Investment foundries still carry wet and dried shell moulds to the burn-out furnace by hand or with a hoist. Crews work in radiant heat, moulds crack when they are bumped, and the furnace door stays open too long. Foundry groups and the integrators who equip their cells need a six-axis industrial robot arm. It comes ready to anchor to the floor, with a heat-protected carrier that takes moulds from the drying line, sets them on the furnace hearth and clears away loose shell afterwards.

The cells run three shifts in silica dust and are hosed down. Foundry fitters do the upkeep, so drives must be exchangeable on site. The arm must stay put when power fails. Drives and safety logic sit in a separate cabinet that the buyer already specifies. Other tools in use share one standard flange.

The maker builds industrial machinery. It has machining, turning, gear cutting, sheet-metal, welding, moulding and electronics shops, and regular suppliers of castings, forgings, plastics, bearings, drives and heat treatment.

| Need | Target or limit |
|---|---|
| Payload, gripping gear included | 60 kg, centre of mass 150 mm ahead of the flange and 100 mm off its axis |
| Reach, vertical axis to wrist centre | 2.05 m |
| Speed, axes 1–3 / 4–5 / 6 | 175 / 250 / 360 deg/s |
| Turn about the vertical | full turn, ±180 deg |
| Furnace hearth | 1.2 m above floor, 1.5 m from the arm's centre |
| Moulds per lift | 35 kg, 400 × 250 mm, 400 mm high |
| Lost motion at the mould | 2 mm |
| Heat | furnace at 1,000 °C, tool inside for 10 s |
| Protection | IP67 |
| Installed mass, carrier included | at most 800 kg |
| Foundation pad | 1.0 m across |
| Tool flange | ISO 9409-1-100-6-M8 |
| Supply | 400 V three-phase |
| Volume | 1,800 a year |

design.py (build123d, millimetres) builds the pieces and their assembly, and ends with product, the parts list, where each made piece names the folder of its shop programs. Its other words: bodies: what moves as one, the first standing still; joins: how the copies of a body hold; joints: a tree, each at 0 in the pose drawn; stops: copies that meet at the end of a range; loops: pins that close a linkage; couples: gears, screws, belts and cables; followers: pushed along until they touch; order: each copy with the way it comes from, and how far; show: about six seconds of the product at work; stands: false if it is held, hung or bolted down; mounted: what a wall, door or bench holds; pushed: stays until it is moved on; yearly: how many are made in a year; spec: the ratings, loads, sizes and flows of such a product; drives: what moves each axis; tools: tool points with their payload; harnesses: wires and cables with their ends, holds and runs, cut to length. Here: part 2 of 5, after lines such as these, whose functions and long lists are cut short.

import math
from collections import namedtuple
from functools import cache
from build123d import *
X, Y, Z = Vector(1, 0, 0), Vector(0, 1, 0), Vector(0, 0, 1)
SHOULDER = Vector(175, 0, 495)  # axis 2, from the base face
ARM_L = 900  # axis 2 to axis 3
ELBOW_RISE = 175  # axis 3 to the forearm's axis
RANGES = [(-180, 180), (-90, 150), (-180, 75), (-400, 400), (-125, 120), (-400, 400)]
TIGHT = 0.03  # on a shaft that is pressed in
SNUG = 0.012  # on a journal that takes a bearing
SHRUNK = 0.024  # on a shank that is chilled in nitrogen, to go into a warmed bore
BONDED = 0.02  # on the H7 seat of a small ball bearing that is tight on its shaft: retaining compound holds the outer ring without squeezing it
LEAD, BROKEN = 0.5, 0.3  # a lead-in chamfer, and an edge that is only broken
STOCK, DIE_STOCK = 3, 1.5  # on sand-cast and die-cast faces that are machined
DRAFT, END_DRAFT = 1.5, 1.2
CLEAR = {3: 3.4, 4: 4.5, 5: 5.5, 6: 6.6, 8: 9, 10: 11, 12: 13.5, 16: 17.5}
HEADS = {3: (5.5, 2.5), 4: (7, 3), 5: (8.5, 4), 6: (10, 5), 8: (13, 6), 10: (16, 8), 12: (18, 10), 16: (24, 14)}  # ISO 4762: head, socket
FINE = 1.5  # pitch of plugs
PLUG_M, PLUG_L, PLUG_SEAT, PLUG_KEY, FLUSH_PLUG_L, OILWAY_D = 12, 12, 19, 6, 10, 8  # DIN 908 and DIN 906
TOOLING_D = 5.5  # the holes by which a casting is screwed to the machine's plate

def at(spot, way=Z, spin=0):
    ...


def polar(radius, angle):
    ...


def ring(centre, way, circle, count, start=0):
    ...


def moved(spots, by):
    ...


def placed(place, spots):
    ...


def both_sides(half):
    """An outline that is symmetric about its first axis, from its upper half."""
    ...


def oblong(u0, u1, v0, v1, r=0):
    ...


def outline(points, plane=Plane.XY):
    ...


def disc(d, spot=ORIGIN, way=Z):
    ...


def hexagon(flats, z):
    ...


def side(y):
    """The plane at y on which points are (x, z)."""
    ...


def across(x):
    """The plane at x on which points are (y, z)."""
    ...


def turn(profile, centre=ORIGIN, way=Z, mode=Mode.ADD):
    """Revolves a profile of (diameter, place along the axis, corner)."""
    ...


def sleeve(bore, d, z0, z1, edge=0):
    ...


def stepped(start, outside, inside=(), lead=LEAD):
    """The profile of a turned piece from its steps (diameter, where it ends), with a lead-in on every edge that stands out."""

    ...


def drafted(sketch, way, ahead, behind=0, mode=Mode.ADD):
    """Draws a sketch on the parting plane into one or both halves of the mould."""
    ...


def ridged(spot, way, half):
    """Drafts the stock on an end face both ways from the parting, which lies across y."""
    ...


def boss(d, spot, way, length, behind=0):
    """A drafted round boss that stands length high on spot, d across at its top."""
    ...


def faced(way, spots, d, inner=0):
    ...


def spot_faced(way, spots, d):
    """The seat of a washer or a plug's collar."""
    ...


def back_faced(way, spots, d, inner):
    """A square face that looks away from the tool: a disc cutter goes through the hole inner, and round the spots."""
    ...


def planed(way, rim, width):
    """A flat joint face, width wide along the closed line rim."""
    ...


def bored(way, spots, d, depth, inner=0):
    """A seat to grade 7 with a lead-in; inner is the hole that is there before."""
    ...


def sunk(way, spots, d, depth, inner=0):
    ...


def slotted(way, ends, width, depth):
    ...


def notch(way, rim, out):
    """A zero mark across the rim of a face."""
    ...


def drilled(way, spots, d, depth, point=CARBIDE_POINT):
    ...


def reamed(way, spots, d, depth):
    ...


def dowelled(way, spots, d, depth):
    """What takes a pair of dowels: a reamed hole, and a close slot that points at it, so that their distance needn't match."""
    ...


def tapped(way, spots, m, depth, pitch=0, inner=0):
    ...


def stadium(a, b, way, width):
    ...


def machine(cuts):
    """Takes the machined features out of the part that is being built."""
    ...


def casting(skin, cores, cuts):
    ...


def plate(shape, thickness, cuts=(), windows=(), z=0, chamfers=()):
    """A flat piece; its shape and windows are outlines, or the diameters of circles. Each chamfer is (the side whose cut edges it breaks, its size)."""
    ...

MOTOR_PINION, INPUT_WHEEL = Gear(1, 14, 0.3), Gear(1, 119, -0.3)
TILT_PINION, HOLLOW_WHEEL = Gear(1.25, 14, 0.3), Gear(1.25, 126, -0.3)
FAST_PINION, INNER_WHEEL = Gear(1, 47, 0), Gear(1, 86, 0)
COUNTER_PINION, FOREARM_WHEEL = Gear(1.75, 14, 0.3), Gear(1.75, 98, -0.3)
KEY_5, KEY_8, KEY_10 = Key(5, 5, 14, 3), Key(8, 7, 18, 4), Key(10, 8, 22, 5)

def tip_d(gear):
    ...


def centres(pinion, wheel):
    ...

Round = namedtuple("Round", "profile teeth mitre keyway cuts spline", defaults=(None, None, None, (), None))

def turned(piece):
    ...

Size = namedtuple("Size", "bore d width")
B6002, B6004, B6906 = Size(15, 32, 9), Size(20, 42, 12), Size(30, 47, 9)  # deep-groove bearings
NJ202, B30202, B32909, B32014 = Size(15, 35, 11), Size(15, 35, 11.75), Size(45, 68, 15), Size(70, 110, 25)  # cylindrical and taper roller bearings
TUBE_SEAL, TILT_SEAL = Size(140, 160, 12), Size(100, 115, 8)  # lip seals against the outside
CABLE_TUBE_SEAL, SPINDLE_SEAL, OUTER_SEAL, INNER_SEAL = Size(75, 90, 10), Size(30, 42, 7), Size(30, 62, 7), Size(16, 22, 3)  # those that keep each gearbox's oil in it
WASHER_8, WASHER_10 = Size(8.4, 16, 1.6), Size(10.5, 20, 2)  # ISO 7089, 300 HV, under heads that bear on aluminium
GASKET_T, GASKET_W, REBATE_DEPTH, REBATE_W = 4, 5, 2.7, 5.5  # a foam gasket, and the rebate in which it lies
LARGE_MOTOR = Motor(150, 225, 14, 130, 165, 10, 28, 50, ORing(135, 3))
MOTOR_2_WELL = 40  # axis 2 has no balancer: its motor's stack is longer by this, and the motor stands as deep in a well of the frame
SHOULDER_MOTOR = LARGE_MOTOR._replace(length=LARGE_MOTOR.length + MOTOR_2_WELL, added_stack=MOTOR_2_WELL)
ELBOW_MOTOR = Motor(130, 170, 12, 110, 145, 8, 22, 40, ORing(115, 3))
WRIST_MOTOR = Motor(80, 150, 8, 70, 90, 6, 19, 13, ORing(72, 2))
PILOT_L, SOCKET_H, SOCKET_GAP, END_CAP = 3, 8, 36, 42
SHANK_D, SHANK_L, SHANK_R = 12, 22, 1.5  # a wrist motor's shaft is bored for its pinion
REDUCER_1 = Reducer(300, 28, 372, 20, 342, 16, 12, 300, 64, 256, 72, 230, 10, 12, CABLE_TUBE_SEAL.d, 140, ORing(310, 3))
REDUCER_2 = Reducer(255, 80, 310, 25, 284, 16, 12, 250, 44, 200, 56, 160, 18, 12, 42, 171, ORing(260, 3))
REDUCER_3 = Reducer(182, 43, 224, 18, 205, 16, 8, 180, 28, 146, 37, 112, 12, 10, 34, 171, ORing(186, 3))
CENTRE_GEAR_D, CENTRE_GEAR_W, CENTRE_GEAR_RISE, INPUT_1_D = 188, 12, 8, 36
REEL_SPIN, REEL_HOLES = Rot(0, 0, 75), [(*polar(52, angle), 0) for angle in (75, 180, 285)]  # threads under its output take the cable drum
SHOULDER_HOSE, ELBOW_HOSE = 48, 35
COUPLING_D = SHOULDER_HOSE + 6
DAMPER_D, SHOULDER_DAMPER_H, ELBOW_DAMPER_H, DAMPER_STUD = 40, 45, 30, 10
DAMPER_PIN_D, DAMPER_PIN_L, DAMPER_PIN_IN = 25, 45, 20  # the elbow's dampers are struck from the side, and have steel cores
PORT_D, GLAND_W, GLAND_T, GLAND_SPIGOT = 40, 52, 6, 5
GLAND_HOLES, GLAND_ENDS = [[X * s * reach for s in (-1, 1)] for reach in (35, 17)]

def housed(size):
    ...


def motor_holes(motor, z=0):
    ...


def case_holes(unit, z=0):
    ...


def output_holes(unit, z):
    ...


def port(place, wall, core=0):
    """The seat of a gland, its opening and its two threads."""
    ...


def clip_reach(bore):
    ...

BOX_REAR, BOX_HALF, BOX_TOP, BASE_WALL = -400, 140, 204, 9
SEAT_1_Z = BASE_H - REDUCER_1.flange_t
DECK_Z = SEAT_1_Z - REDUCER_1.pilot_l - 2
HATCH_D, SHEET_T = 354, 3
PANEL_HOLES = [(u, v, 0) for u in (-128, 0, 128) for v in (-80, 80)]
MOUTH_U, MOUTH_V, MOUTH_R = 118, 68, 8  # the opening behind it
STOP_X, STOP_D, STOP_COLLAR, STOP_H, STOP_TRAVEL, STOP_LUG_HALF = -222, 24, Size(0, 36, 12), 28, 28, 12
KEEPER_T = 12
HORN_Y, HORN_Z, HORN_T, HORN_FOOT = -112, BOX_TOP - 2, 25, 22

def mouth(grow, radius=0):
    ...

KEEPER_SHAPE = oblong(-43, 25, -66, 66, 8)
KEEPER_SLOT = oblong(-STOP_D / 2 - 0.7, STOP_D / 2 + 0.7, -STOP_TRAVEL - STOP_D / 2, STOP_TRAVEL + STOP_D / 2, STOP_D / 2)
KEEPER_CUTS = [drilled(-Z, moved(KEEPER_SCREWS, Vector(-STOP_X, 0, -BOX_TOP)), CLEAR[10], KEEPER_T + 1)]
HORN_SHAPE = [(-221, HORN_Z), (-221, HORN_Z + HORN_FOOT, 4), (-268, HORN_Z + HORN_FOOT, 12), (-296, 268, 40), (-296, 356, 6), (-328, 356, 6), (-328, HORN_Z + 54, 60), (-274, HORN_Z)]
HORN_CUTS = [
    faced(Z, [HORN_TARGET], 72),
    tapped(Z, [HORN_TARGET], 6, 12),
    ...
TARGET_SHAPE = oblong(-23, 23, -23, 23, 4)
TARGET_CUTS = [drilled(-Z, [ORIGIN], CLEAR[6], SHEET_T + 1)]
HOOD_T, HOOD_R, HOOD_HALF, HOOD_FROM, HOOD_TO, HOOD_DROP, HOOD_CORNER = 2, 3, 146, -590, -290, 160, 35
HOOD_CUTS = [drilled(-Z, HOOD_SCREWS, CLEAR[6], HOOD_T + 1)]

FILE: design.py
def make_stop_keeper():
    return plate(KEEPER_SHAPE, KEEPER_T, KEEPER_CUTS, [KEEPER_SLOT])


def make_calibration_bracket():
    return plate(HORN_SHAPE, HORN_T, HORN_CUTS)


def make_calibration_cover():
    return plate(TARGET_SHAPE, SHEET_T, TARGET_CUTS)


def make_hood():
    low, outer = BOX_TOP - HOOD_DROP, HOOD_HALF + HOOD_T
    half = [(HOOD_HALF, BOX_TOP, HOOD_R), (HOOD_HALF, low, 0), (outer, low, 0), (outer, BOX_TOP + HOOD_T, HOOD_R + HOOD_T)]
    with BuildPart() as hood:
        extrude(outline(half + [(-y, z, r) for y, z, r in half[::-1]], across(HOOD_FROM)), HOOD_TO - HOOD_FROM)
        extrude(outline([(HOOD_FROM, low), (HOOD_FROM + HOOD_CORNER, low), (HOOD_FROM, low + HOOD_CORNER)], side(0)), outer, both=True, mode=Mode.SUBTRACT)
        machine(HOOD_CUTS)
    return hood.part


# ---------------------------------------------------------------- connector plate and boards
PANEL_SHAPE, PANEL_T = oblong(-137, 137, -87.5, 87.5, 6), 6
PANEL_GASKET = mouth(GASKET_W, 6), mouth(0, MOUTH_R)
POWER_SOCKET, SIGNAL_SOCKET, EARTH_POINT, BATTERY = Vector(-94, 0, 0), Vector(100, -48, 0), Vector(-60, -52, 0), Vector(104, 24, 0)
INSERT_W, INSERT_L, INSERT_H, SIGNAL_D = 34, 110, 14, 20
POWER_SCREWS = moved([(u, v, 0) for u in (-16, 16) for v in (-65, 65)], POWER_SOCKET)  # a size 24 B bulkhead housing
SIGNAL_SCREWS = ring(SIGNAL_SOCKET, Z, 34, 4, 45)  # an M23 flange socket
BATTERY_SCREWS = moved([(0, -34, 0), (0, 34, 0)], BATTERY)
BOARD_T, STANDOFF_H, STANDOFF_STUD = 1.6, 10, 6
MEASURING_BOARD, MEASURING_SIZE = Vector(18, 28, STANDOFF_H), (136, 72)
BRAKE_BOARD, BRAKE_SIZE = Vector(16, -39, STANDOFF_H), (126, 50)


def board_holes(size):
    return [(u * (size[0] / 2 - 5), v * (size[1] / 2 - 5), 0) for u in (-1, 0, 1) for v in (-1, 1)]


STANDOFFS = moved(board_holes(MEASURING_SIZE), MEASURING_BOARD - Z * STANDOFF_H) + moved(board_holes(BRAKE_SIZE), BRAKE_BOARD - Z * STANDOFF_H)
BUTTONS, BUTTON_H, BOOT_D = [(18 * k - 45, -12, 0) for k in range(6)], 13, 7
BOOTS = moved(BUTTONS, BRAKE_BOARD - Z * STANDOFF_H)
POWER_WINDOW = oblong(POWER_SOCKET.X - INSERT_W / 2 - 0.5, POWER_SOCKET.X + INSERT_W / 2 + 0.5, -INSERT_L / 2 - 1, INSERT_L / 2 + 1, 2)
PANEL_CUTS = [
    drilled(Z, PANEL_HOLES, CLEAR[6], PANEL_T + 1),
    drilled(Z, [SIGNAL_SOCKET], SIGNAL_D + 0.5, PANEL_T + 1),
    drilled(Z, BOOTS, BOOT_D, PANEL_T + 1),
    tapped(Z, POWER_SCREWS, 4, PANEL_T + 2),
    tapped(Z, [EARTH_POINT], 5, PANEL_T + 2),
    tapped(Z, SIGNAL_SCREWS + BATTERY_SCREWS + STANDOFFS, 3, PANEL_T + 2),
]


def make_connector_plate():
    return plate(PANEL_SHAPE, PANEL_T, PANEL_CUTS, [POWER_WINDOW], -PANEL_T)


def make_plate_gasket():
    return plate(PANEL_GASKET[0], GASKET_T, windows=PANEL_GASKET[1:])


def bare_board(size):
    return plate(oblong(-size[0] / 2, size[0] / 2, -size[1] / 2, size[1] / 2), BOARD_T, [drilled(-Z, board_holes(size), 3.2, BOARD_T + 1)])


def make_measuring_board():
    return bare_board(MEASURING_SIZE)


def make_brake_board():
    return bare_board(BRAKE_SIZE)


def make_standoff(m, height, stud):
    with BuildPart() as standoff:
        extrude(hexagon(HEADS[m][0], 0), height)
        extrude(disc(m), -stud)
        extrude(disc(m, (0, 0, height)), -stud, mode=Mode.SUBTRACT)
    return standoff.part


def make_power_socket():
    with BuildPart() as socket:
        extrude(outline(oblong(-22, 22, -70, 70, 4), Plane.XY.offset(-PANEL_T)), -4)
        extrude(outline(oblong(-21, 21, -59, 59, 4), Plane.XY.offset(-PANEL_T)), -28)
        extrude(outline(oblong(-INSERT_W / 2, INSERT_W / 2, -INSERT_L / 2, INSERT_L / 2, 2), Plane.XY.offset(-PANEL_T)), PANEL_T + INSERT_H)
        extrude(outline(oblong(-18, 18, -56, 56, 2), Plane.XY.offset(-PANEL_T - 15)), -20, mode=Mode.SUBTRACT)
        machine([sunk(Z, moved(POWER_SCREWS, -POWER_SOCKET), CLEAR[4], PANEL_T + 5)])
    return socket.part


def make_signal_socket():
    with BuildPart() as socket:
        extrude(outline(oblong(-16, 16, -16, 16, 3), Plane.XY.offset(-PANEL_T)), -3)
        turn([(0, -9), (19, -9), (19, -21), (23, -21), (23, 0), (SIGNAL_D, 0), (SIGNAL_D, PANEL_T + 6), (0, PANEL_T + 6)], -Z * PANEL_T)
        machine([sunk(Z, moved(SIGNAL_SCREWS, -SIGNAL_SOCKET), CLEAR[3], PANEL_T + 5)])
    return socket.part


def make_button_boot():
    """Its skin carries a plunger, which stands just off the button."""
    neck, tip, skin = BOOT_D + 0.6, STANDOFF_H - BUTTON_H - 0.4, -PANEL_T - 0.7
    return turned(Round([(4.6, 0), (neck, 0), (neck, -PANEL_T), (12, -PANEL_T), (12, -PANEL_T - 1.5, 1), (0, -PANEL_T - 1.5), (0, tip), (2.5, tip), (2.5, skin), (4.6, skin)]))


def make_battery():
    with BuildPart() as battery:
        extrude(outline(oblong(-10, 10, -39, 39, 3)), 2)
        extrude(outline(oblong(-10, 10, -28, 28, 3)), 20)
        machine([sunk(-Z, moved(BATTERY_SCREWS, -BATTERY), CLEAR[3], 3)])
    return battery.part


# ---------------------------------------------------------------- turning frame
TABLE_D, TABLE_TOP = 310, 325
OUTPUT_1_Z = SEAT_1_Z + REDUCER_1.out_z
TABLE_Z, TABLE_FLOOR, MOTOR_1_SEAT = OUTPUT_1_Z - 4, 237, -192
BARREL_D, BARREL_FACE, BARREL_END = 352, -60, 100
MOTOR_2_Y, WELL_D, WELL_WALL = BARREL_END - MOTOR_2_WELL, 204, 13  # the motor sits on the floor of its well
SEAT_2_L = 40  # the reducer's seat runs out into the gear room
MOTOR_2_WALL, MOTOR_2_BOSS, BLIND_BOSS = 16, 228, 7  # bosses behind the wall keep the motor's screws out of the oil
MOTOR_1_X = -(CENTRE_GEAR_D + INPUT_1_D) / 2 - 1
COLUMN_BACK, COLUMN_LEFT, COLUMN_RIGHT = 22, 62, 54
FOOT_BLEND, BLEND_TOE = 10, 0.3  # the radius between the column's sides and the turntable, and how far its toe runs under the turntable's skin
HEEL_R, HEEL_END, HEEL_Z = 40, -44, TABLE_TOP + 4  # the column's back curves into a heel, which runs into the seat of motor 1
MOTOR_1_AT = at((MOTOR_1_X, 0, TABLE_TOP), -Z, -90)
MOTOR_2_AT = at(SHOULDER + Y * MOTOR_2_Y, -Y, 180)
REDUCER_2_AT = at(SHOULDER + Y * BARREL_FACE, -Y)
CENTRE_GEAR_Z = OUTPUT_1_Z + CENTRE_GEAR_RISE
GEAR_ROOM_Z = CENTRE_GEAR_Z + CENTRE_GEAR_W + 2
CABLE_TUBE_D, CABLE_TUBE_FOOT, CABLE_TUBE_TOP = 76, DECK_Z + 12, GEAR_ROOM_Z + 11
CABLE_TUBE = Round(stepped(CABLE_TUBE_FOOT, [(CABLE_TUBE_SEAL.bore, GEAR_ROOM_Z - 3), (CABLE_TUBE_D + 3 * TIGHT, CABLE_TUBE_TOP)], [(CABLE_TUBE_D - 8, CABLE_TUBE_TOP)]))
# The drum is a stack of three open rings and two shelves. The harnesses come down the liner, leave by the opening and are strapped to the shelves,
# so that nothing twists in the liner
REEL, REEL_OPENING, REEL_TOP = Size(76, 120, 20), 120, SEAT_1_Z - REDUCER_1.pilot_l
SHELF_D, SHELF_T = HATCH_D - 8, 1.5
REEL_Z = (REEL_TOP - REEL.width, REEL_TOP - 2 * REEL.width, REEL_TOP - 3 * REEL.width - SHELF_T)
SHELF_Z = [z - SHELF_T for z in REEL_Z[1:]]
STRAP_AT = Rot(0, 0, 75) * Pos(74, 0, 0) * Rot(0, 0, -15)  # the bundles run along its y, and point a little outward
STRAP_SLOTS = [[(spot.X, spot.Y, 1.5) for spot in placed(STRAP_AT, oblong(x - 2, x + 2, -8, 8))] for x in (-8, 8)]
SHELF_WINDOWS = [oblong(-36, 80, -40, 40, 39), *STRAP_SLOTS]
SHELF_CUTS = [drilled(-Z, REEL_HOLES, CLEAR[6], SHELF_T + 1)]
REEL_CUTS = [drilled(-Z, REEL_HOLES, CLEAR[6], REEL.width + 1)]
LINER_BORE, LINER_D = CABLE_TUBE_D - 14, CABLE_TUBE_D - 8 + 3 * TIGHT  # a plastic liner with flared mouths keeps the harnesses off the metal
LINER_COLLAR, LINER_FOOT = REEL.bore + 3, REEL_TOP + 1  # its collar is caught between the tube's end and the drum's top ring
CABLE_LINER = Round([(LINER_BORE + 8, LINER_FOOT), (LINER_COLLAR, LINER_FOOT, -BROKEN), (LINER_COLLAR, CABLE_TUBE_FOOT), (LINER_D, CABLE_TUBE_FOOT), (LINER_D, TABLE_FLOOR + 6, -LEAD),
                     (LINER_BORE + 3, TABLE_FLOOR + 6), (LINER_BORE + 1, TABLE_FLOOR + 4.5), (LINER_BORE, TABLE_FLOOR + 1), (LINER_BORE, LINER_FOOT + 9), (LINER_BORE + 3, LINER_FOOT + 3)])


def reel_edge(d):
    """Half of an edge of the open ring, from its round end to its back."""
    nose, step = (REEL.d - REEL.bore) / 4, (360 - REEL_OPENING) / 4
    end, = placed(Rot(0, 0, REEL_OPENING / 2), [(d / 2, -nose, 0)])
    return [(end.X, end.Y, nose - LEAD)] + [(*polar(d / 2 / math.cos(math.radians(step / 2)), 180 - k * step), d / 2 - LEAD) for k in (1.5, 0.5)]


REEL_SHAPE = both_sides(reel_edge(REEL.bore)[::-1] + reel_edge(REEL.d))
EXIT_Y, EXIT_Z = 157, 283
EXITS = [at(Z * EXIT_Z + way * EXIT_Y, way) for way in (-Y, Y)]
REAR_DAMPER = Vector(0, -134, TABLE_TOP + 2)
# The front damper stands square to the lower arm's flank, which meets it just past the range
FRONT_STOP, FRONT_DAMPER_Y = Pos(SHOULDER) * Rot(0, RANGES[1][1] + 3, 0), -140
FRONT_PAD = placed(FRONT_STOP, [(155, 0, z) for z in (207, 180, 140)])  # its seat's lower edge, middle and upper edge, on the parting
FRONT_LEAN = FRONT_STOP * Rot(0, 0, DRAFT)
FRONT_WAY = -Plane(FRONT_LEAN).x_dir
FRONT_DAMPER = FRONT_PAD[1] + Plane(FRONT_LEAN).y_dir * FRONT_DAMPER_Y
PLUG_Y = 83
FRAME_PLUGS = placed(REDUCER_2_AT, case_holes(REDUCER_2, BARREL_FACE - PLUG_Y))[3:14:5]  # to fill, check and drain the oil of axis 2
TABLE_PLUGS = [Vector(MOTOR_1_SEAT, 0, 310), Vector(-TABLE_D / 2, 0, 238)]  # the breather of axis 1, and the plug up to which it is filled
FRAME_CUTS = [
    faced(-Z, [(0, 0, TABLE_Z)], TABLE_D, 160),
    bored(-Z, [(0, 0, TABLE_Z)], REDUCER_1.out, OUTPUT_1_Z - TABLE_Z, CENTRE_GEAR_D),
    sunk(-Z, [(0, 0, OUTPUT_1_Z)], CENTRE_GEAR_D + 8, GEAR_ROOM_Z - OUTPUT_1_Z, CABLE_TUBE_D - 2 * STOCK),
    bored(-Z, [(0, 0, GEAR_ROOM_Z)], CABLE_TUBE_D, CABLE_TUBE_TOP - GEAR_ROOM_Z, CABLE_TUBE_D - 2 * STOCK),
    tapped(-Z, output_holes(REDUCER_1, OUTPUT_1_Z), REDUCER_1.out_m, 24),
    notch(-Z, (REDUCER_1.out / 2 + 13, 0, TABLE_Z), X),
    planed(Z, [(MOTOR_1_X + 30 * k, y * (-1) ** k, TABLE_TOP) for k in range(-2, 3) for y in (-78, 78)], 40),
    bored(Z, [(MOTOR_1_X, 0, TABLE_TOP)], LARGE_MOTOR.pilot, PILOT_L + 1, 42),
    tapped(Z, placed(MOTOR_1_AT, motor_holes(LARGE_MOTOR)), LARGE_MOTOR.m, 14),
    faced(Z, [REAR_DAMPER], DAMPER_D + 2),
    tapped(Z, [REAR_DAMPER], 8, DAMPER_STUD + 2),
    faced(Y, [SHOULDER + Y * BARREL_END], MOTOR_2_BOSS + 8, WELL_D - 12),
    faced(Y, [SHOULDER + Y * MOTOR_2_Y], WELL_D - 2 * STOCK, SHOULDER_MOTOR.pilot - 12),
    bored(Y, [SHOULDER + Y * MOTOR_2_Y], SHOULDER_MOTOR.pilot, PILOT_L + 1, SHOULDER_MOTOR.pilot - 2 * STOCK),
    spot_faced(Y, FRAME_PLUGS, PLUG_SEAT),
    *[cut for place in EXITS for cut in port(place, 18, PORT_D - 2 * STOCK)],
    faced(-Y, [SHOULDER + Y * BARREL_FACE], BARREL_D + 4, REDUCER_2.pilot - 12),
    bored(-Y, [SHOULDER + Y * BARREL_FACE], REDUCER_2.pilot, SEAT_2_L, REDUCER_2.pilot - 2 * STOCK),
    tapped(-Y, placed(REDUCER_2_AT, case_holes(REDUCER_2)), REDUCER_2.m, 23),
    notch(-Y, SHOULDER + Vector(BARREL_D / 2 - 6, BARREL_FACE, 0), X),
]
FRAME_TOOLING = [drilled(way, [(x, y, z) for x in (-26, 26) for y in (-147.5, 147.5)], TOOLING_D, 66) for way, z in ((-Z, 205), (Z, 335))]
FRAME_HOLES = [
    tapped(Y, placed(MOTOR_2_AT, motor_holes(SHOULDER_MOTOR)), SHOULDER_MOTOR.m, 14),
    tapped(Y, FRAME_PLUGS, PLUG_M, 39, FINE),
    tapped(-X, TABLE_PLUGS, PLUG_M, FLUSH_PLUG_L + 3, FINE),
    tapped(FRONT_WAY, [FRONT_DAMPER], 8, DAMPER_STUD + 2),
    *[drilled(-X, [spot], OILWAY_D, MOTOR_1_X - INPUT_1_D / 2 - spot.X) for spot in TABLE_PLUGS],
]


@cache
def turntable():
    with BuildPart() as table:
        turn([(0, TABLE_Z - 6), (280, TABLE_Z - 6), (TABLE_D, 226, 20), (TABLE_D, TABLE_TOP - 3, 16), (0, TABLE_TOP - 3)])
        ridged(Z * TABLE_Z, -Z, TABLE_D / 2 + 1)
        ridged(Z * (TABLE_TOP - 9), Z, TABLE_D / 2 + 1)
    return table.part


@cache
def frame_column():
    """The column, with its sides blended into the turntable."""
    table, heel = turntable(), [(COLUMN_BACK, HEEL_Z, HEEL_R), (HEEL_END, HEEL_Z, 4), (HEEL_END, 310, 4)]
    profile = [(136, 222, 10), (174, 246, 30), (302, 384, 10), (175, 495, 10), (COLUMN_BACK, 440, 10), *heel]
    with BuildPart() as bounds:
        drafted(outline(profile, side(0)), Y, COLUMN_LEFT + 2 * FOOT_BLEND, COLUMN_RIGHT + 2 * FOOT_BLEND)
    with BuildPart() as column:
        with Locations((-BLEND_TOE, 0, -BLEND_TOE)):
            add(table)
        extrude(outline(oblong(-TABLE_D, TABLE_D, 0, SHOULDER.Z), side(COLUMN_LEFT)), COLUMN_LEFT + COLUMN_RIGHT, dir=-Y)
        fillet(column.edges(Select.NEW), FOOT_BLEND)
        add(bounds.part, mode=Mode.INTERSECT)
    return column.part


@cache
def frame_skin():
    table, column = turntable(), frame_column()
    with BuildPart() as skin:
        add(table)
        turn([(0, BARREL_FACE - STOCK), (BARREL_D - 4, BARREL_FACE - STOCK), (BARREL_D, 0), (BARREL_D - 3, 48, 40), (MOTOR_2_BOSS + 2, BARREL_END - 4, 6), (MOTOR_2_BOSS, BARREL_END + STOCK),
              (WELL_D + 3, BARREL_END + STOCK), (WELL_D, MOTOR_2_Y + STOCK, 3), (0, MOTOR_2_Y + STOCK)], SHOULDER, Y)
        add(column)
        drafted(outline([(MOTOR_1_SEAT, TABLE_TOP + 5, 4), (MOTOR_1_SEAT, 292, 14), (-135, 250, 10), (-34, 250, 4), (-34, TABLE_TOP + 5, 4)], side(0)), Y, 76, 76)  # seat of motor 1
        low, high = [(spot.X, spot.Z, 6) for spot in FRONT_PAD[::2]]
        drafted(outline([(-32, TABLE_TOP + 7.5, 8), (-52, 296, 14), (-52, 248, 24), (60, 234, 30), low, high, (98, TABLE_TOP + 7.5, 8)], side(0)), Y, 0, EXIT_Y + STOCK)  # dampers and hose
        drafted(stadium(*moved(GLAND_ENDS, Z * EXIT_Z), Y, GLAND_W + 16), Y, EXIT_Y + STOCK)
        for spot in FRAME_PLUGS:
            boss(PLUG_SEAT + 7, spot, Y, STOCK, 30)
        drafted(outline([(130, 219, 3), (-STOP_X + 10, 219, 3), (-STOP_X + 10, 243, 3), (190, 280, 3), (130, 280, 3)], side(0)), Y, STOP_LUG_HALF, STOP_LUG_HALF)  # stop lug
    return skin.part


@cache
def frame_cores():
    bore, hole = REDUCER_2.pilot - 2 * STOCK, CABLE_TUBE_D - 2 * STOCK
    pilot, back, cup = SHOULDER_MOTOR.pilot - 2 * STOCK, MOTOR_2_Y - MOTOR_2_WALL, WELL_D + 2 * WELL_WALL
    with BuildPart() as cable_room:
        extrude(outline([(33, 300, 6), (130, 240, 6), (166, 254, 20), (280, 377, 6), (33, 430, 6)], side(50)), 93)
        turn(sleeve(0, BARREL_D - 3, -70, 70), SHOULDER, Y, Mode.SUBTRACT)
        turn([(0, TABLE_Z - 40), (CENTRE_GEAR_D, TABLE_Z - 37), (CENTRE_GEAR_D, GEAR_ROOM_Z - STOCK), (hole, GEAR_ROOM_Z - STOCK), (hole, TABLE_FLOOR, 4), (TABLE_D - 22, TABLE_FLOOR, 8), (TABLE_D - 22, TABLE_TOP - 18, 8), (0, TABLE_TOP - 13)])
        extrude(outline(oblong(-200, -40, -72, 72, 10), Plane.XY.offset(TABLE_TOP - 27)), 30, mode=Mode.SUBTRACT)
        extrude(outline(oblong(-200, MOTOR_1_X + 39, -44, 44, 28), Plane.XY.offset(TABLE_FLOOR)), 90, mode=Mode.SUBTRACT)
        extrude(disc(PORT_D - 2 * STOCK, (0, 0, EXIT_Z), Y), EXIT_Y + STOCK, both=True)
        for way in (Y, -Y):
            boss(PORT_D - 2 * STOCK - 2, Z * EXIT_Z + way * (EXIT_Y + STOCK), way, 25)
    with BuildPart() as gear_room:
        turn([(0, BARREL_FACE - 40), (bore - 3, BARREL_FACE - 40), (bore, BARREL_FACE - STOCK), (bore, -26), (BARREL_D - 20, -24, 8), (BARREL_D - 20, 42, 28),
              (cup + 3, BARREL_END - 21, 6), (cup, back, 10), (pilot, back), (pilot, MOTOR_2_Y + STOCK), (pilot - 3, MOTOR_2_Y + 40), (0, MOTOR_2_Y + 40)], SHOULDER, Y)
        for spot in placed(MOTOR_2_AT, motor_holes(SHOULDER_MOTOR, MOTOR_2_WALL)):
            turn(sleeve(0, 24, -1, BLIND_BOSS), spot, -Y, Mode.SUBTRACT)
    with BuildPart() as shaft_room:
        add(cable_room.part)
        turn([(0, CENTRE_GEAR_Z - 2), (42, CENTRE_GEAR_Z - 2), (42, TABLE_TOP + 34), (0, TABLE_TOP + 35)], (MOTOR_1_X, 0, 0))
        extrude(outline(oblong(MOTOR_1_X, -CABLE_TUBE_D, -17, 17), Plane.XY.offset(CENTRE_GEAR_Z - 2)), CENTRE_GEAR_W + 1)  # where the gears meet
        extrude(outline(oblong(MOTOR_1_X - 29, MOTOR_1_X + 30, -35, 35, 20), Plane.XY.offset(248)), 54)  # air over the oil, for it to swell into
    return [shaft_room.part, gear_room.part]


def make_frame():
    return casting(frame_skin(), frame_cores(), FRAME_CUTS + FRAME_HOLES + FRAME_TOOLING)


def make_cable_tube():
    return turned(CABLE_TUBE)


def make_drum_ring():
    return plate(REEL_SHAPE, REEL.width, REEL_CUTS)


def make_drum_shelf():
    return plate(SHELF_D, SHELF_T, SHELF_CUTS, SHELF_WINDOWS)


def make_cable_liner():
    return turned(CABLE_LINER)


# ---------------------------------------------------------------- lower arm
ARM_PARTING, ARM_WALL, GROOVE_DEPTH = -190, 8, 18
# Height over axis 2, half width, and y of the inner face, the crease and the outer face.
ARM_ROWS = [(0, 119, -114, -202, -232), (140, 116, -113, -208, -247), (270, 112, -102, -214, -260), (400, 104, -113, -220, -270),
            (530, 96, -136, -225, -278), (660, 89, -150, -229, -284), (780, 86, -157, -230, -286), (ARM_L, 87, -164, -228, -284)]
Hub = namedtuple("Hub", "z d face rim pocket floor unit seat")
SEAT_3_Y = -128
HUBS = [Hub(0, 252, -110, -204, 196, -150, REDUCER_2, BARREL_FACE - REDUCER_2.out_z), Hub(ARM_L, 186, -160, -226, 144, -192, REDUCER_3, SEAT_3_Y - REDUCER_3.out_z)]
ARM_CLIPS = [Vector(clip_reach(bore), y, z) for bore, y, z in ((COUPLING_D, -246, 178), (ELBOW_HOSE, -263, 526), (ELBOW_HOSE, -271, 765))]
ARM_TARGET = Vector(113, -176, 329)
ELBOW_DAMPER, CHIN_DAMPER = ELBOW_DAMPERS = [Vector(42, -116, 168), Vector(140, -116, 3)]  # one for each end of axis 3
LUG_Z = [ARM_L - math.hypot(spot.X, spot.Z) for spot in ELBOW_DAMPERS]


def hub_screws(hub, y):
    return placed(at((0, y, hub.z), -Y), output_holes(hub.unit, 0))


ARM_CUTS = [
    faced(Y, [(0, HUBS[0].face, 0)], HUBS[0].d + 4, 50),
    faced(Y, [(0, HUBS[1].face, ARM_L)], REDUCER_3.flange + 10, 50),
    *[bored(Y, [(0, hub.face, hub.z)], hub.unit.out, hub.face - hub.seat, 60) for hub in HUBS],
    slotted(Y, [ARM_TARGET + Vector(11, 26, z) for z in (-30, 30)], 22, 52),
    *[notch(Y, Vector(0, hub.face, hub.z) + out * (hub.d / 2 - 5), out) for hub, out in zip(HUBS, (X, -X))],
    *[faced(-Y, [(0, hub.floor, hub.z)], hub.unit.out_circle + 20, hub.unit.out_circle - 22) for hub in HUBS],
    sunk(-Y, moved(ARM_CLIPS, -Y * GROOVE_DEPTH), 28, GROOVE_DEPTH),
]
ARM_TOOLING = [drilled(Y, ring((0, hub.face + STOCK, hub.z), Y, 76, 6), TOOLING_D, hub.face - hub.floor + 3 * STOCK) for hub in HUBS]
ARM_HOLES = [
    *[drilled(Y, hub_screws(hub, hub.seat), CLEAR[hub.unit.out_m], hub.seat - hub.floor + 1) for hub in HUBS],
    tapped(-Y, ARM_CLIPS, 6, 15),
    tapped(X, [ARM_TARGET], 6, 11),
]


def arm_section(row, wall=0):
    z, half, inner, crease, outer = row
    w, floor, lean = half - wall, outer + GROOVE_DEPTH + wall, math.tan(math.radians(DRAFT))
    points = [(w - (inner - ARM_PARTING) * lean, inner - wall, 18 - wall), (w, ARM_PARTING, 0), (w - (ARM_PARTING - crease) * lean, crease + wall / 2, 10),
              (60 - wall / 2, outer + wall, 8), (46 + wall / 2, outer + wall, 4), (30 + wall / 2, floor, 8)]
    if wall:
        points[3:] = [(66, floor, 8)]
    return outline(points + [(-x, y, r) for x, y, r in points[::-1]], Plane.XY.offset(z))

@cache
def lower_arm_skin():
    with BuildPart() as skin:
        loft([arm_section(row) for row in ARM_ROWS])
        for scoop in ([(-198, -1), (-206, 34, 20), (-262, 84), (-262, -1)], [(-221, ARM_L + 1), (-232, ARM_L - 30, 20), (-300, ARM_L - 116), (-300, ARM_L + 1)]):
            extrude(outline(scoop, across(0)), 130, both=True, mode=Mode.SUBTRACT)
        for hub in HUBS:
            turn([(0, hub.rim), (hub.d - 2, hub.rim, 5), (hub.d, ARM_PARTING), (hub.d - 4, hub.face + STOCK), (0, hub.face + STOCK)], (0, 0, hub.z), Y)
        for spot in ARM_CLIPS:
            boss(22, spot, -Y, STOCK, 34)
        drafted(outline(oblong(95, ARM_TARGET.X + STOCK, ARM_TARGET.Z - 26, ARM_TARGET.Z + 26, 3), side(ARM_PARTING)), Y, 39, 11)
        drafted(outline(oblong(-12, 12, LUG_Z[0] - 16, LUG_Z[1] + 14, 5), side(-160)), Y, 32)  # meets the elbow's dampers
    return skin.part


@cache
def lower_arm_cores():
    with BuildPart() as core:
        loft([arm_section(row, ARM_WALL) for row in ARM_ROWS[1:-1]])
        extrude(outline(oblong(-34, 34, -210, -162, 20), Plane.XY.offset(70)), 80)
        extrude(outline(oblong(-28, 28, -246, -202, 20), Plane.XY.offset(ARM_L - 130)), 85)
        for hub in HUBS:
            floor = hub.floor - STOCK
            turn([(0, -305), (hub.pocket + 2, -305), (hub.pocket + 6, hub.rim), (hub.pocket, floor, 4), (60, floor), (60, hub.face + STOCK), (57, hub.face + 35), (0, hub.face + 35)], (0, 0, hub.z), Y)
    return [core.part]


def make_lower_arm():
    return casting(lower_arm_skin(), lower_arm_cores(), ARM_CUTS + ARM_HOLES + ARM_TOOLING)


# ---------------------------------------------------------------- arm housing
HOUSE_FRONT, HOUSE_REAR, HOUSE_LEFT, HOUSE_TOP, HOUSE_CHIN, HOUSE_WALL = 103, -122, 185, 340, 56, 7
HOUSE_FACE = [(-122, 128, 14), (-122, 278, 14), (-60, HOUSE_TOP - 5, 14), (HOUSE_LEFT, HOUSE_TOP, 8), (HOUSE_LEFT, HOUSE_CHIN, 8), (-58, HOUSE_CHIN + 4, 14)]
HOUSE_BACK = [(-94, 160, 14), (-94, 282, 30), (-48, HOUSE_TOP - 12, 30), (HOUSE_LEFT, HOUSE_TOP - 7, 8), (HOUSE_LEFT, 118, 8), (-52, 124, 14)]
BARREL_3_END = -50
MOTOR_3_Y, MOTOR_3_WALL = -52, 16
MOTOR_3_AT = at((0, MOTOR_3_Y, 0), -Y, 90)
REDUCER_3_AT = at((0, SEAT_3_Y, 0), -Y)
CENTRE = Vector(0, 0, ELBOW_RISE)
INPUT_PAIRS = ((MOTOR_PINION, INPUT_WHEEL), (TILT_PINION, HOLLOW_WHEEL), (FAST_PINION, INNER_WHEEL))  # of axes 4, 5 and 6
COUNTER_ANGLE, MOTOR_ANGLES = -90, (-30, -34, 45)  # about x, from straight up
COUNTER = ring(CENTRE, X, 2 * centres(COUNTER_PINION, FOREARM_WHEEL), 1, COUNTER_ANGLE)[0]
MOTOR_SPOTS = [ring(hub, X, 2 * centres(*pair), 1, angle)[0] for hub, pair, angle in zip((COUNTER, CENTRE, CENTRE), INPUT_PAIRS, MOTOR_ANGLES)]
WRIST_MOTORS_AT = [at(spot + X * HOUSE_FRONT, X, 180 * (spot.Y < 0)) for spot in MOTOR_SPOTS]
UNIT_BOLTS = [Vector(0, y, z) for y, z in ((-110, 134), (-105, 270), (-35, 321), (70, 323), (168, 323), (170, 128), (130, 71), (-52, 72))]
UNIT_DOWELS = [Vector(0, 18, 322), Vector(0, 85, 70)]
REAR_SCREWS = [Vector(HOUSE_REAR, y, z) for y, z in ((-85, 166), (-85, 278), (-42, 319), (70, 321), (175, 323), (176, 225), (175, 128), (60, 130))]
REAR_RIM = [(HOUSE_REAR, y, z) for y, z in ((-82, 160), (-82, 285), (-45, 318), (175, 322), (175, 134), (-50, 134))]
SIDE_FACE, SIDE_GASKET_T, SIDE_GAP = HOUSE_LEFT - 2, 2, 1.7  # the milled left side, and its rubber gasket free and squeezed
SIDE_SCREWS = [Vector(x, SIDE_FACE, z) for x in (-101, 85) for z in (-92, 10, 112)] + [Vector(-8, SIDE_FACE, z) for z in (-98, 124)]
SIDE_WINDOW = oblong(-91, 75, -88, 113, 24)
HOUSE_ENTRY, ENTRY_DEPTH = at((HOUSE_FRONT - 2, 146, -8), X), 16  # the harness's port runs out beyond the drafted wall
MOUNTS, MOUNT_D = [Vector(x, y, z) for x, y, z in ((-55, -104, 186), (-55, -104, 262), (55, -117, 262))], 20  # threads for the user's equipment
HOUSE_CUTS = [
    faced(-Y, [(0, SEAT_3_Y, 0)], 236, REDUCER_3.pilot - 12),
    bored(-Y, [(0, SEAT_3_Y, 0)], REDUCER_3.pilot, REDUCER_3.pilot_l + 3, REDUCER_3.pilot - 2 * STOCK),
    tapped(-Y, placed(REDUCER_3_AT, case_holes(REDUCER_3)), REDUCER_3.m, 19),
    notch(-Y, (-REDUCER_3.flange / 2, SEAT_3_Y, 0), -X),
    faced(-Y, ELBOW_DAMPERS, DAMPER_D + 8),
    bored(-Y, ELBOW_DAMPERS, DAMPER_PIN_D - TIGHT, DAMPER_PIN_IN),
    bored(-Y, [(0, MOTOR_3_Y - MOTOR_3_WALL, 0)], ELBOW_MOTOR.pilot, MOTOR_3_WALL + STOCK + 1, ELBOW_MOTOR.pilot - 2 * STOCK),
    back_faced(-Y, ring(Y * MOTOR_3_Y, -Y, 72, 4, 45), 100, ELBOW_MOTOR.pilot - 2 * STOCK),
    planed(Y, [(x, SIDE_FACE, z) for x, z in ((-130, 118), (110, 118), (88, 100), (88, -103), (-105, -103), (-105, 100))], 50),
    planed(-X, REAR_RIM, 50),
    tapped(-X, REAR_SCREWS, 5, 11.5),
    planed(X, [(HOUSE_FRONT, y, z) for y, z in ((-100, 93), (HOUSE_LEFT, 93), (HOUSE_LEFT, 130), (-100, 130), (-100, 305), (HOUSE_LEFT, 305), (HOUSE_LEFT, 93))], 80),
    tapped(X, moved(UNIT_BOLTS, X * HOUSE_FRONT), 10, 20),
    *dowelled(X, moved(UNIT_DOWELS, X * HOUSE_FRONT), 8, 9),
    *port(HOUSE_ENTRY, ENTRY_DEPTH),
]
BARREL_PLUGS = [(way * 115 - Y * 86, way) for way in (-X, -Z)]  # to fill and drain axis 3
LEDGE_X = HOUSE_REAR + 7
HOUSE_TOOLING = drilled(-X, [(LEDGE_X, y, z) for y, heights in ((-67, range(174, 271, 16)), (158, (158, 172, 186, 216, 232, 248))) for z in heights], TOOLING_D, 9)
LUG_T, HOUSE_LUGS = 12, [Vector(x, HOUSE_LEFT, z) for x, z in ((-114, -113), (-90, 343), (70, 347))]  # they hold the casting on the machine
LUG_HOLES = drilled(Y, HOUSE_LUGS, TOOLING_D, LUG_T + 1)
REAR_WINDOW = (-59, 150)  # from and to, across the housing
HIDDEN_SCREWS = [spot for place in WRIST_MOTORS_AT for spot in placed(place, motor_holes(WRIST_MOTOR, HOUSE_REAR - HOUSE_FRONT)) if not REAR_WINDOW[0] < spot.Y < REAR_WINDOW[1]]
HOUSE_HOLES = [
    tapped(Y, placed(MOTOR_3_AT, motor_holes(ELBOW_MOTOR)), ELBOW_MOTOR.m, 15),
    tapped(Y, SIDE_SCREWS, 6, 12),
    tapped(-Y, MOUNTS, 8, 9),
    *[tapped(way, [spot], PLUG_M, 17, FINE) for spot, way in BARREL_PLUGS],
    drilled(-X, HIDDEN_SCREWS, CLEAR[6], 17),  # a hexagon key reaches the wrist motors' outer screws through these
]


def square_left(face):
    """The outline with sharp corners on the housing's left side, where its mould parts."""
    return [(y, z, 0 if y == HOUSE_LEFT else r) for y, z, r in face]


def inset(points, by, radius):
    """A convex outline, drawn in by the same amount all round."""
    drawn = []
    for before, here, after in zip(points[-1:] + points[:-1], points, points[1:] + points[:1]):
        p = Vector(here[:2])
        a, b = (Vector(before[:2]) - p).normalized(), (Vector(after[:2]) - p).normalized()
        q = p + (a + b) * (by / a.cross(b).length)
        drawn.append((q.X, q.Y, radius))
    return drawn


@cache
def arm_housing_skin():
    with BuildPart() as skin:
        loft([outline(square_left(HOUSE_BACK), across(HOUSE_REAR - 6)), outline(square_left(HOUSE_FACE), across(HOUSE_FRONT + 6))], ruled=True)
        extrude(outline([(HOUSE_REAR - 5.8, HOUSE_LEFT), (HOUSE_REAR - 1, -130), (HOUSE_FRONT + 1, -130), (HOUSE_FRONT + 5.8, HOUSE_LEFT)]), 2 * HOUSE_TOP, mode=Mode.INTERSECT)
        turn([(0, SEAT_3_Y - STOCK), (228, SEAT_3_Y - STOCK), (232, BARREL_3_END), (0, BARREL_3_END)], way=Y)
        loft([outline([(-104, -106, 96), (98, -106, 96), (98, 150, 10), (-104, 150, 10)], side(-56)),
              outline([(-119, -118, 40), (104, -118, 12), (104, 156, 10), (-119, 156, 10)], side(HOUSE_LEFT))])
        for spot in ELBOW_DAMPERS:
            boss(DAMPER_D + 4, spot, -Y, STOCK, 8)
        for spot in MOUNTS:
            boss(MOUNT_D, spot, -Y, 0, 5)
        drafted(outline(oblong(-36, 4, 162, 182, 3), side(-100)), -Y, 11.5)  # a pad behind the damper
        loft([outline(oblong(30 - grow, 100 + grow, -38 - grow, 34 + grow, 6 + grow), across(HOUSE_FRONT - 6 + grow / 2)) for grow in (0, 14)], mode=Mode.SUBTRACT)  # the sunk panel under the nose
        for spot in HOUSE_LUGS:
            drafted(stadium(spot, spot - Vector(spot.X, 0, spot.Z).normalized() * 14, -Y, 18), -Y, LUG_T)
        drafted(outline(oblong(80, CHIN_DAMPER.X + 26, CHIN_DAMPER.Z - 26, CHIN_DAMPER.Z + 26, 8), side(BARREL_3_END)), -Y, BARREL_3_END - CHIN_DAMPER.Y - 2)
    return skin.part


@cache
def arm_housing_cores():
    bore, hole, left = REDUCER_3.pilot - 4, ELBOW_MOTOR.pilot - 2 * STOCK, HOUSE_LEFT - 10
    with BuildPart() as core:
        loft([outline(inset([(min(y, left + HOUSE_WALL), z) for y, z, r in face], HOUSE_WALL, 10), across(x)) for face, x in ((HOUSE_BACK, HOUSE_REAR - 6), (HOUSE_FACE, HOUSE_FRONT + 6))])
        extrude(outline([(HOUSE_REAR + 15, 0), (HOUSE_REAR + 15, 400), (HOUSE_FRONT - 17, 400), (HOUSE_FRONT - 17, 0)], side(0)), 200, both=True, mode=Mode.INTERSECT)
        turn([(0, -140), (230, -140), (230, -100), (222, MOTOR_3_Y + STOCK, 8), (0, MOTOR_3_Y + STOCK)], way=Y, mode=Mode.SUBTRACT)
        loft([outline([(-96, -97, 89), (90, -97, 89), (84, 140, 10), (-96, 140, 10)], side(MOTOR_3_Y + STOCK)),
              outline([(-110, -109, 33), (93, -109, 8), (84, 146, 10), (-106, 146, 10)], side(left))])
        extrude(outline(oblong(ELBOW_DAMPER.X - 28, HOUSE_FRONT + 20, 106, ELBOW_DAMPER.Z + 28, 20), side(ELBOW_DAMPER.Y)), DAMPER_PIN_IN + 5, both=True, mode=Mode.SUBTRACT)  # round the damper's pin
        turn([(0, SEAT_3_Y - 40), (bore - 3, SEAT_3_Y - 40), (bore, SEAT_3_Y - STOCK), (bore, -102), (204, -98, 8), (204, MOTOR_3_Y - MOTOR_3_WALL, 8), (hole, MOTOR_3_Y - MOTOR_3_WALL), (hole, 0), (0, 0)], way=Y)
        for spot in placed(MOTOR_3_AT, motor_holes(ELBOW_MOTOR, MOTOR_3_WALL)):
            turn(sleeve(0, 22, -1, BLIND_BOSS), spot, -Y, Mode.SUBTRACT)
        for spots, way, d, depth in ((MOUNTS, Y, MOUNT_D, 15), (placed(HOUSE_ENTRY, GLAND_HOLES), -X, 16, 19), (SIDE_SCREWS, -Y, 16, 19)):  # bosses keep these threads blind
            for spot in spots:
                turn(sleeve(0, d, 0, depth, 2), spot, way, Mode.SUBTRACT)
        drafted(outline(SIDE_WINDOW, side(left - 1)), Y, 45)
        extrude(outline(oblong(-92, left - 0.5, 152, 293, 8), across(HOUSE_FRONT - 30)), 60)
        extrude(outline(oblong(-135, HOUSE_LEFT, HOUSE_CHIN - 4, HOUSE_TOP + 10), across(HOUSE_FRONT + STOCK)), 45)
        extrude(outline(oblong(*REAR_WINDOW, 150, 300, 14), across(HOUSE_REAR + 30)), -30)
        extrude(outline(inset(HOUSE_BACK, 18, 10), across(LEDGE_X)), -47)
    return [core.part]


def make_arm_housing():
    return casting(arm_housing_skin(), arm_housing_cores(), [*HOUSE_CUTS, *HOUSE_HOLES, LUG_HOLES, HOUSE_TOOLING])


COVER_REAR, COVER_FLANGE, COVER_WALL = -181, 6, 5
REAR_COVER_CUTS = [planed(X, REAR_RIM, 50), drilled(X, REAR_SCREWS, CLEAR[5], COVER_FLANGE + 1)]
SIDE_COVER = side(SIDE_FACE + SIDE_GAP + SHEET_T).location
SIDE_COVER_SHAPE = oblong(-110, 96, -106, 134, 18)
SIDE_COVER_CUTS = [drilled(-Z, [(spot.X, spot.Z, 0) for spot in SIDE_SCREWS], CLEAR[6], SHEET_T + 1)]


@cache
def rear_cover_skin():
    with BuildPart() as skin:
        loft([outline(inset(HOUSE_BACK, 15, 24), across(HOUSE_REAR - COVER_FLANGE)), outline(inset(HOUSE_BACK, 32, 22), across(COVER_REAR))])
        fillet(skin.faces().sort_by(Axis.X)[0].edges(), 14)
        drafted(outline(HOUSE_BACK, across(HOUSE_REAR + DIE_STOCK)), -X, COVER_FLANGE + DIE_STOCK)
    return skin.part


@cache
def rear_cover_cores():
    with BuildPart() as room:
        loft([outline(inset(HOUSE_BACK, 13.5 + COVER_WALL, 20), across(HOUSE_REAR + DIE_STOCK)), outline(inset(HOUSE_BACK, 31 + COVER_WALL, 18), across(COVER_REAR + COVER_WALL))])
        fillet(room.faces().sort_by(Axis.X)[0].edges(), 10)
    return [room.part]


def make_rear_cover():
    return casting(rear_cover_skin(), rear_cover_cores(), REAR_COVER_CUTS)


def make_side_cover():
    return plate(SIDE_COVER_SHAPE, SHEET_T, SIDE_COVER_CUTS)


def make_side_gasket():
    return plate(SIDE_COVER_SHAPE, SIDE_GASKET_T, SIDE_COVER_CUTS, [SIDE_WINDOW])


# ---------------------------------------------------------------- tubular shaft unit
MOTOR_PLATE_T = 15
GEAR_FACE, GEAR_FRONT, BOLT_SEAT, NOSE_END = HOUSE_FRONT + MOTOR_PLATE_T, 162, 134, 338
INPUT_X, INPUT_W = (120, 139, 131), (10, 12, 6)  # where the rims of the input wheels of axes 4, 5 and 6 begin, and their widths
INPUT_HUB_X, OUTER_REAR = 144, 146  # where the hubs on the two thin shafts end, and where the outer shaft begins
SPINDLE_REAR, WHEEL_4_X, WHEEL_4_BORE, NUT_M, NUT_PITCH, NUT_W = 166, 181, 67, 65, 2, 14
RIM_4_REAR, RIM_4_FRONT = 173, 203
TAPER_X = (207, 262)
SPINDLE_FLANGE_X, TUBE_REAR, TUBE_FRONT, TUBE_PILOT = 298, 310, 725, 92
SHAFT_BEARING_X = SPINDLE_REAR + 2
SPINDLE_SEAL_X = SHAFT_BEARING_X + B6906.width + 2 + SPINDLE_SEAL.width  # the back of the seal that keeps the oil out of the forearm; a thimble takes the shaft's keyseat past its lip
BRACKET_Z = 69
BRACKET_SCREWS = [Vector(222, y, BRACKET_Z) for y in (-14, 14)]
# The box is filled through the breather's hole up to the middle plug, with the forearm level: every wheel dips, and a third of the room stays air. The lowest plug drains it.
GEAR_PORTS = [Vector(GEAR_FRONT - 1.5, y, z) for y, z in ((140, 285), (150, 215), (140, 112))]
MOTOR_PLATE_SCREWS, MOTOR_PLATE_SINK = [Vector(HOUSE_FRONT, y, z) for y, z in ((-105, 215), (120, 322), (168, 90), (20, 74))], 6.5
MOTOR_FLOAT = 0.3  # in a wrist motor's pilot, by which it is slid into mesh
# An eccentric sets the play of axis 4 with the box shut. Through the lock plug's hole a pin turns it from hole to hole, 0.014 of play a step; the plug's nose then holds it there.
COUNTER_BUSH, COUNTER_THROW = Size(30, 42, 22), 0.1
INDEX_COUNT, INDEX_D, INDEX_DEPTH, INDEX_Z = 24, 3, 3.5, 15
LOCK_SEAT_R, LOCK_HEAD, LOCK_SOCKET, SEALING_RING = 30.5, 6, 3.5, Size(12.2, 16, 1.5)
COUNTER_BUSH_AT = at(COUNTER + X * TAPER_X[0], X, COUNTER_ANGLE)
BUSH_SEAT, LOCK_SEAT = placed(COUNTER_BUSH_AT, [(0, COUNTER_THROW, 0), (LOCK_SEAT_R, COUNTER_THROW, INDEX_Z)])
# The two seats of each wrist axis are finished in line, in one holding: on the jig grinder, as they are too wide for the boring head
TAPER_SEATS = [bored(way, [CENTRE + X * x], housed(B32014), B32014.width, 100) for way, x in ((-X, TAPER_X[0]), (X, TAPER_X[1] + B32014.width))]
MOTOR_PLATE = across(HOUSE_FRONT).location
MOTOR_PLATE_CUTS = [
    *[bored(Z, placed(MOTOR_PLATE.inverse(), moved(spots, X * GEAR_FACE)), d, MOTOR_PLATE_T + 0.3) for spots, d in ((MOTOR_SPOTS[:2], 24), (MOTOR_SPOTS[2:], tip_d(FAST_PINION) + 3))],
    bored(Z, placed(MOTOR_PLATE.inverse(), moved([CENTRE, COUNTER], X * GEAR_FACE)), B6002.d + BONDED, B6002.width),
    sunk(Z, placed(MOTOR_PLATE.inverse(), moved([CENTRE, COUNTER], X * (GEAR_FACE - B6002.width))), 26, 1),
    drilled(Z, placed(MOTOR_PLATE.inverse(), moved(UNIT_BOLTS, X * GEAR_FACE)), CLEAR[10], MOTOR_PLATE_T + 0.3),
    reamed(Z, placed(MOTOR_PLATE.inverse(), moved(UNIT_DOWELS, X * GEAR_FACE)), 8, MOTOR_PLATE_T + 0.3),
    bored(-Z, placed(MOTOR_PLATE.inverse(), moved(MOTOR_SPOTS, X * HOUSE_FRONT)), WRIST_MOTOR.pilot + MOTOR_FLOAT, PILOT_L + 0.5, 24),
    drilled(-Z, placed(MOTOR_PLATE.inverse(), MOTOR_PLATE_SCREWS), CLEAR[6], MOTOR_PLATE_T + 0.3),
    sunk(-Z, placed(MOTOR_PLATE.inverse(), MOTOR_PLATE_SCREWS), 11, MOTOR_PLATE_SINK, CLEAR[6]),
    tapped(-Z, [spot for place in WRIST_MOTORS_AT for spot in placed(MOTOR_PLATE.inverse() * place, motor_holes(WRIST_MOTOR))], WRIST_MOTOR.m, 10),
]
GEAR_HOUSING_CUTS = [
    planed(-X, [(GEAR_FACE, y, z) for y, z, r in inset(HOUSE_FACE, 22, 0)], 80),
    faced(-X, [CENTRE + X * TAPER_X[0]], 136, 96),
    TAPER_SEATS[0],
    faced(-X, [COUNTER + X * TAPER_X[0]], COUNTER_BUSH.d + 6),
    bored(-X, [BUSH_SEAT], COUNTER_BUSH.d, COUNTER_BUSH.width),
    sunk(-X, [MOTOR_SPOTS[1] + X * (INPUT_X[1] + INPUT_W[1] - 2)], 28, 6),  # room for the end of pinion 5
    tapped(-X, moved(MOTOR_PLATE_SCREWS, X * MOTOR_PLATE_T), 6, 14),
    *dowelled(-X, moved(UNIT_DOWELS, X * GEAR_FACE), 8, 9),
    faced(X, [CENTRE + X * NOSE_END], 196, 140),
    bored(X, [CENTRE + X * NOSE_END], TUBE_SEAL.d, TUBE_SEAL.width + 2, 148),
    faced(X, [CENTRE + X * (TAPER_X[1] + B32014.width)], 140, 96),
    TAPER_SEATS[1],
    notch(X, CENTRE + Vector(NOSE_END, 0, TUBE_SEAL.d / 2 + 9), Z),
    spot_faced(X, GEAR_PORTS, PLUG_SEAT),
    tapped(X, GEAR_PORTS, PLUG_M, PLUG_L + 2, FINE),
    planed(-Z, [(222, -30, BRACKET_Z), (222, 30, BRACKET_Z)], 63),
    tapped(-Z, BRACKET_SCREWS, 6, 12),
    spot_faced(Y, [LOCK_SEAT], PLUG_SEAT),
    tapped(Y, [LOCK_SEAT], PLUG_M, PLUG_L + 2, FINE),
]
GEAR_HOUSING_HOLES = [drilled(-X, moved(UNIT_BOLTS, X * GEAR_FACE), CLEAR[10], BOLT_SEAT + STOCK - GEAR_FACE + 1)]
WASHER_SEATS = [spot_faced(X, moved(UNIT_BOLTS, X * BOLT_SEAT), WASHER_10.d + 1)]


@cache
def gear_housing_skin():
    parting = GEAR_FACE - STOCK
    with BuildPart() as skin:
        drafted(outline(HOUSE_FACE, across(parting)), X, GEAR_FRONT - parting)
        fillet(skin.faces().sort_by(Axis.X)[-1].edges(), 5)
        turn([(0, GEAR_FRONT - 8), (220, GEAR_FRONT - 8), (220, GEAR_FRONT), (206, GEAR_FRONT, 6), (204, 200, 60), (181, NOSE_END - 8, 12), (172, NOSE_END + STOCK), (0, NOSE_END + STOCK)], CENTRE, X)
        turn([(0, GEAR_FRONT - 8), (70, GEAR_FRONT - 8), (64, 238, 6), (0, 240)], COUNTER, X)
        drafted(outline(oblong(-28, 28, BRACKET_Z - 5, 100, 6), across(GEAR_FRONT - 8)), X, 94)  # pad of the hose bracket
        for spot in UNIT_BOLTS:  # bolt pockets
            out = (spot - Vector(0, 30, 195)).normalized()
            loft([stadium(spot + X * x, spot + X * x + out * 40, X, w) for x, w in ((BOLT_SEAT + STOCK, 23), (GEAR_FRONT + 1, 25), (NOSE_END, 33))], ruled=True, mode=Mode.SUBTRACT)
    return skin.part


@cache
def gear_housing_cores():
    room = [(-88, 165, 10), (-86, 252, 10), (-28, 302, 10), (148, 304, 10), (174, 280, 10), (174, 162, 10), (151, 140, 10), (151, 98, 10), (115, 88, 10), (-36, 88, 10)]
    front = TAPER_X[1] + B32014.width + STOCK
    with BuildPart() as core:
        drafted(outline(room, across(GEAR_FACE - STOCK)), X, GEAR_FRONT - GEAR_FACE - 8, 30)
        turn([(0, GEAR_FACE - 2 * STOCK), (180.8, GEAR_FACE - 2 * STOCK), (181, GEAR_FACE - STOCK), (181, RIM_4_FRONT + 4), (170, front - 15, 8), (132, front - 15, 8), (132, TAPER_X[0] - STOCK), (100, TAPER_X[0] - STOCK),
              (100, front), (148, front, 3), (148, NOSE_END + STOCK), (145, NOSE_END + 35), (0, NOSE_END + 35)], CENTRE, X)
        turn([(0, TAPER_X[0] - STOCK), (58, TAPER_X[0] - STOCK), (54, 236, 6), (0, 236)], COUNTER, X, Mode.SUBTRACT)
        turn([(0, GEAR_FACE), (54, GEAR_FACE), (51, TAPER_X[0] - STOCK, 2), (0, TAPER_X[0] - STOCK)], COUNTER, X)
    return [core.part]


def make_gear_housing():
    return casting(gear_housing_skin(), gear_housing_cores(), GEAR_HOUSING_CUTS + GEAR_HOUSING_HOLES + WASHER_SEATS)


def make_motor_plate():
    return plate(HOUSE_FACE, MOTOR_PLATE_T, MOTOR_PLATE_CUTS)


def motor_pinion(motor, gear, x, width):
    """Its shank is shrunk into the motor's shaft, down to the floor of the bore, and its teeth meet the wheel at x. The shank runs into them by a radius, or by a neck if the hob needs that room."""
    nose, rear, front, shank = HOUSE_FRONT + motor.shaft_l, x - 1, x + width + 1, SHANK_D + SHRUNK
    neck = [(shank, nose - 1), (SHANK_D - 0.4, nose - 1), (SHANK_D - 0.4, rear)] if gear is MOTOR_PINION else [(shank, rear, SHANK_R)]
    return Round([(0, nose - SHANK_L), (shank, nose - SHANK_L, -LEAD), *neck, (tip_d(gear), rear), (tip_d(gear), front), (0, front)], (gear, rear, front))


def input_wheel(gear, x, width):
    hub = [(21, INPUT_X[0])] + [(30, x)] * (x > INPUT_X[0])
    return Round(stepped(GEAR_FACE, [*hub, (tip_d(gear), x + width), (30, INPUT_HUB_X - 2), (21, INPUT_HUB_X)], [(THIN - SNUG, INPUT_HUB_X)]), (gear, x, x + width), keyway=(KEY_5, THIN))
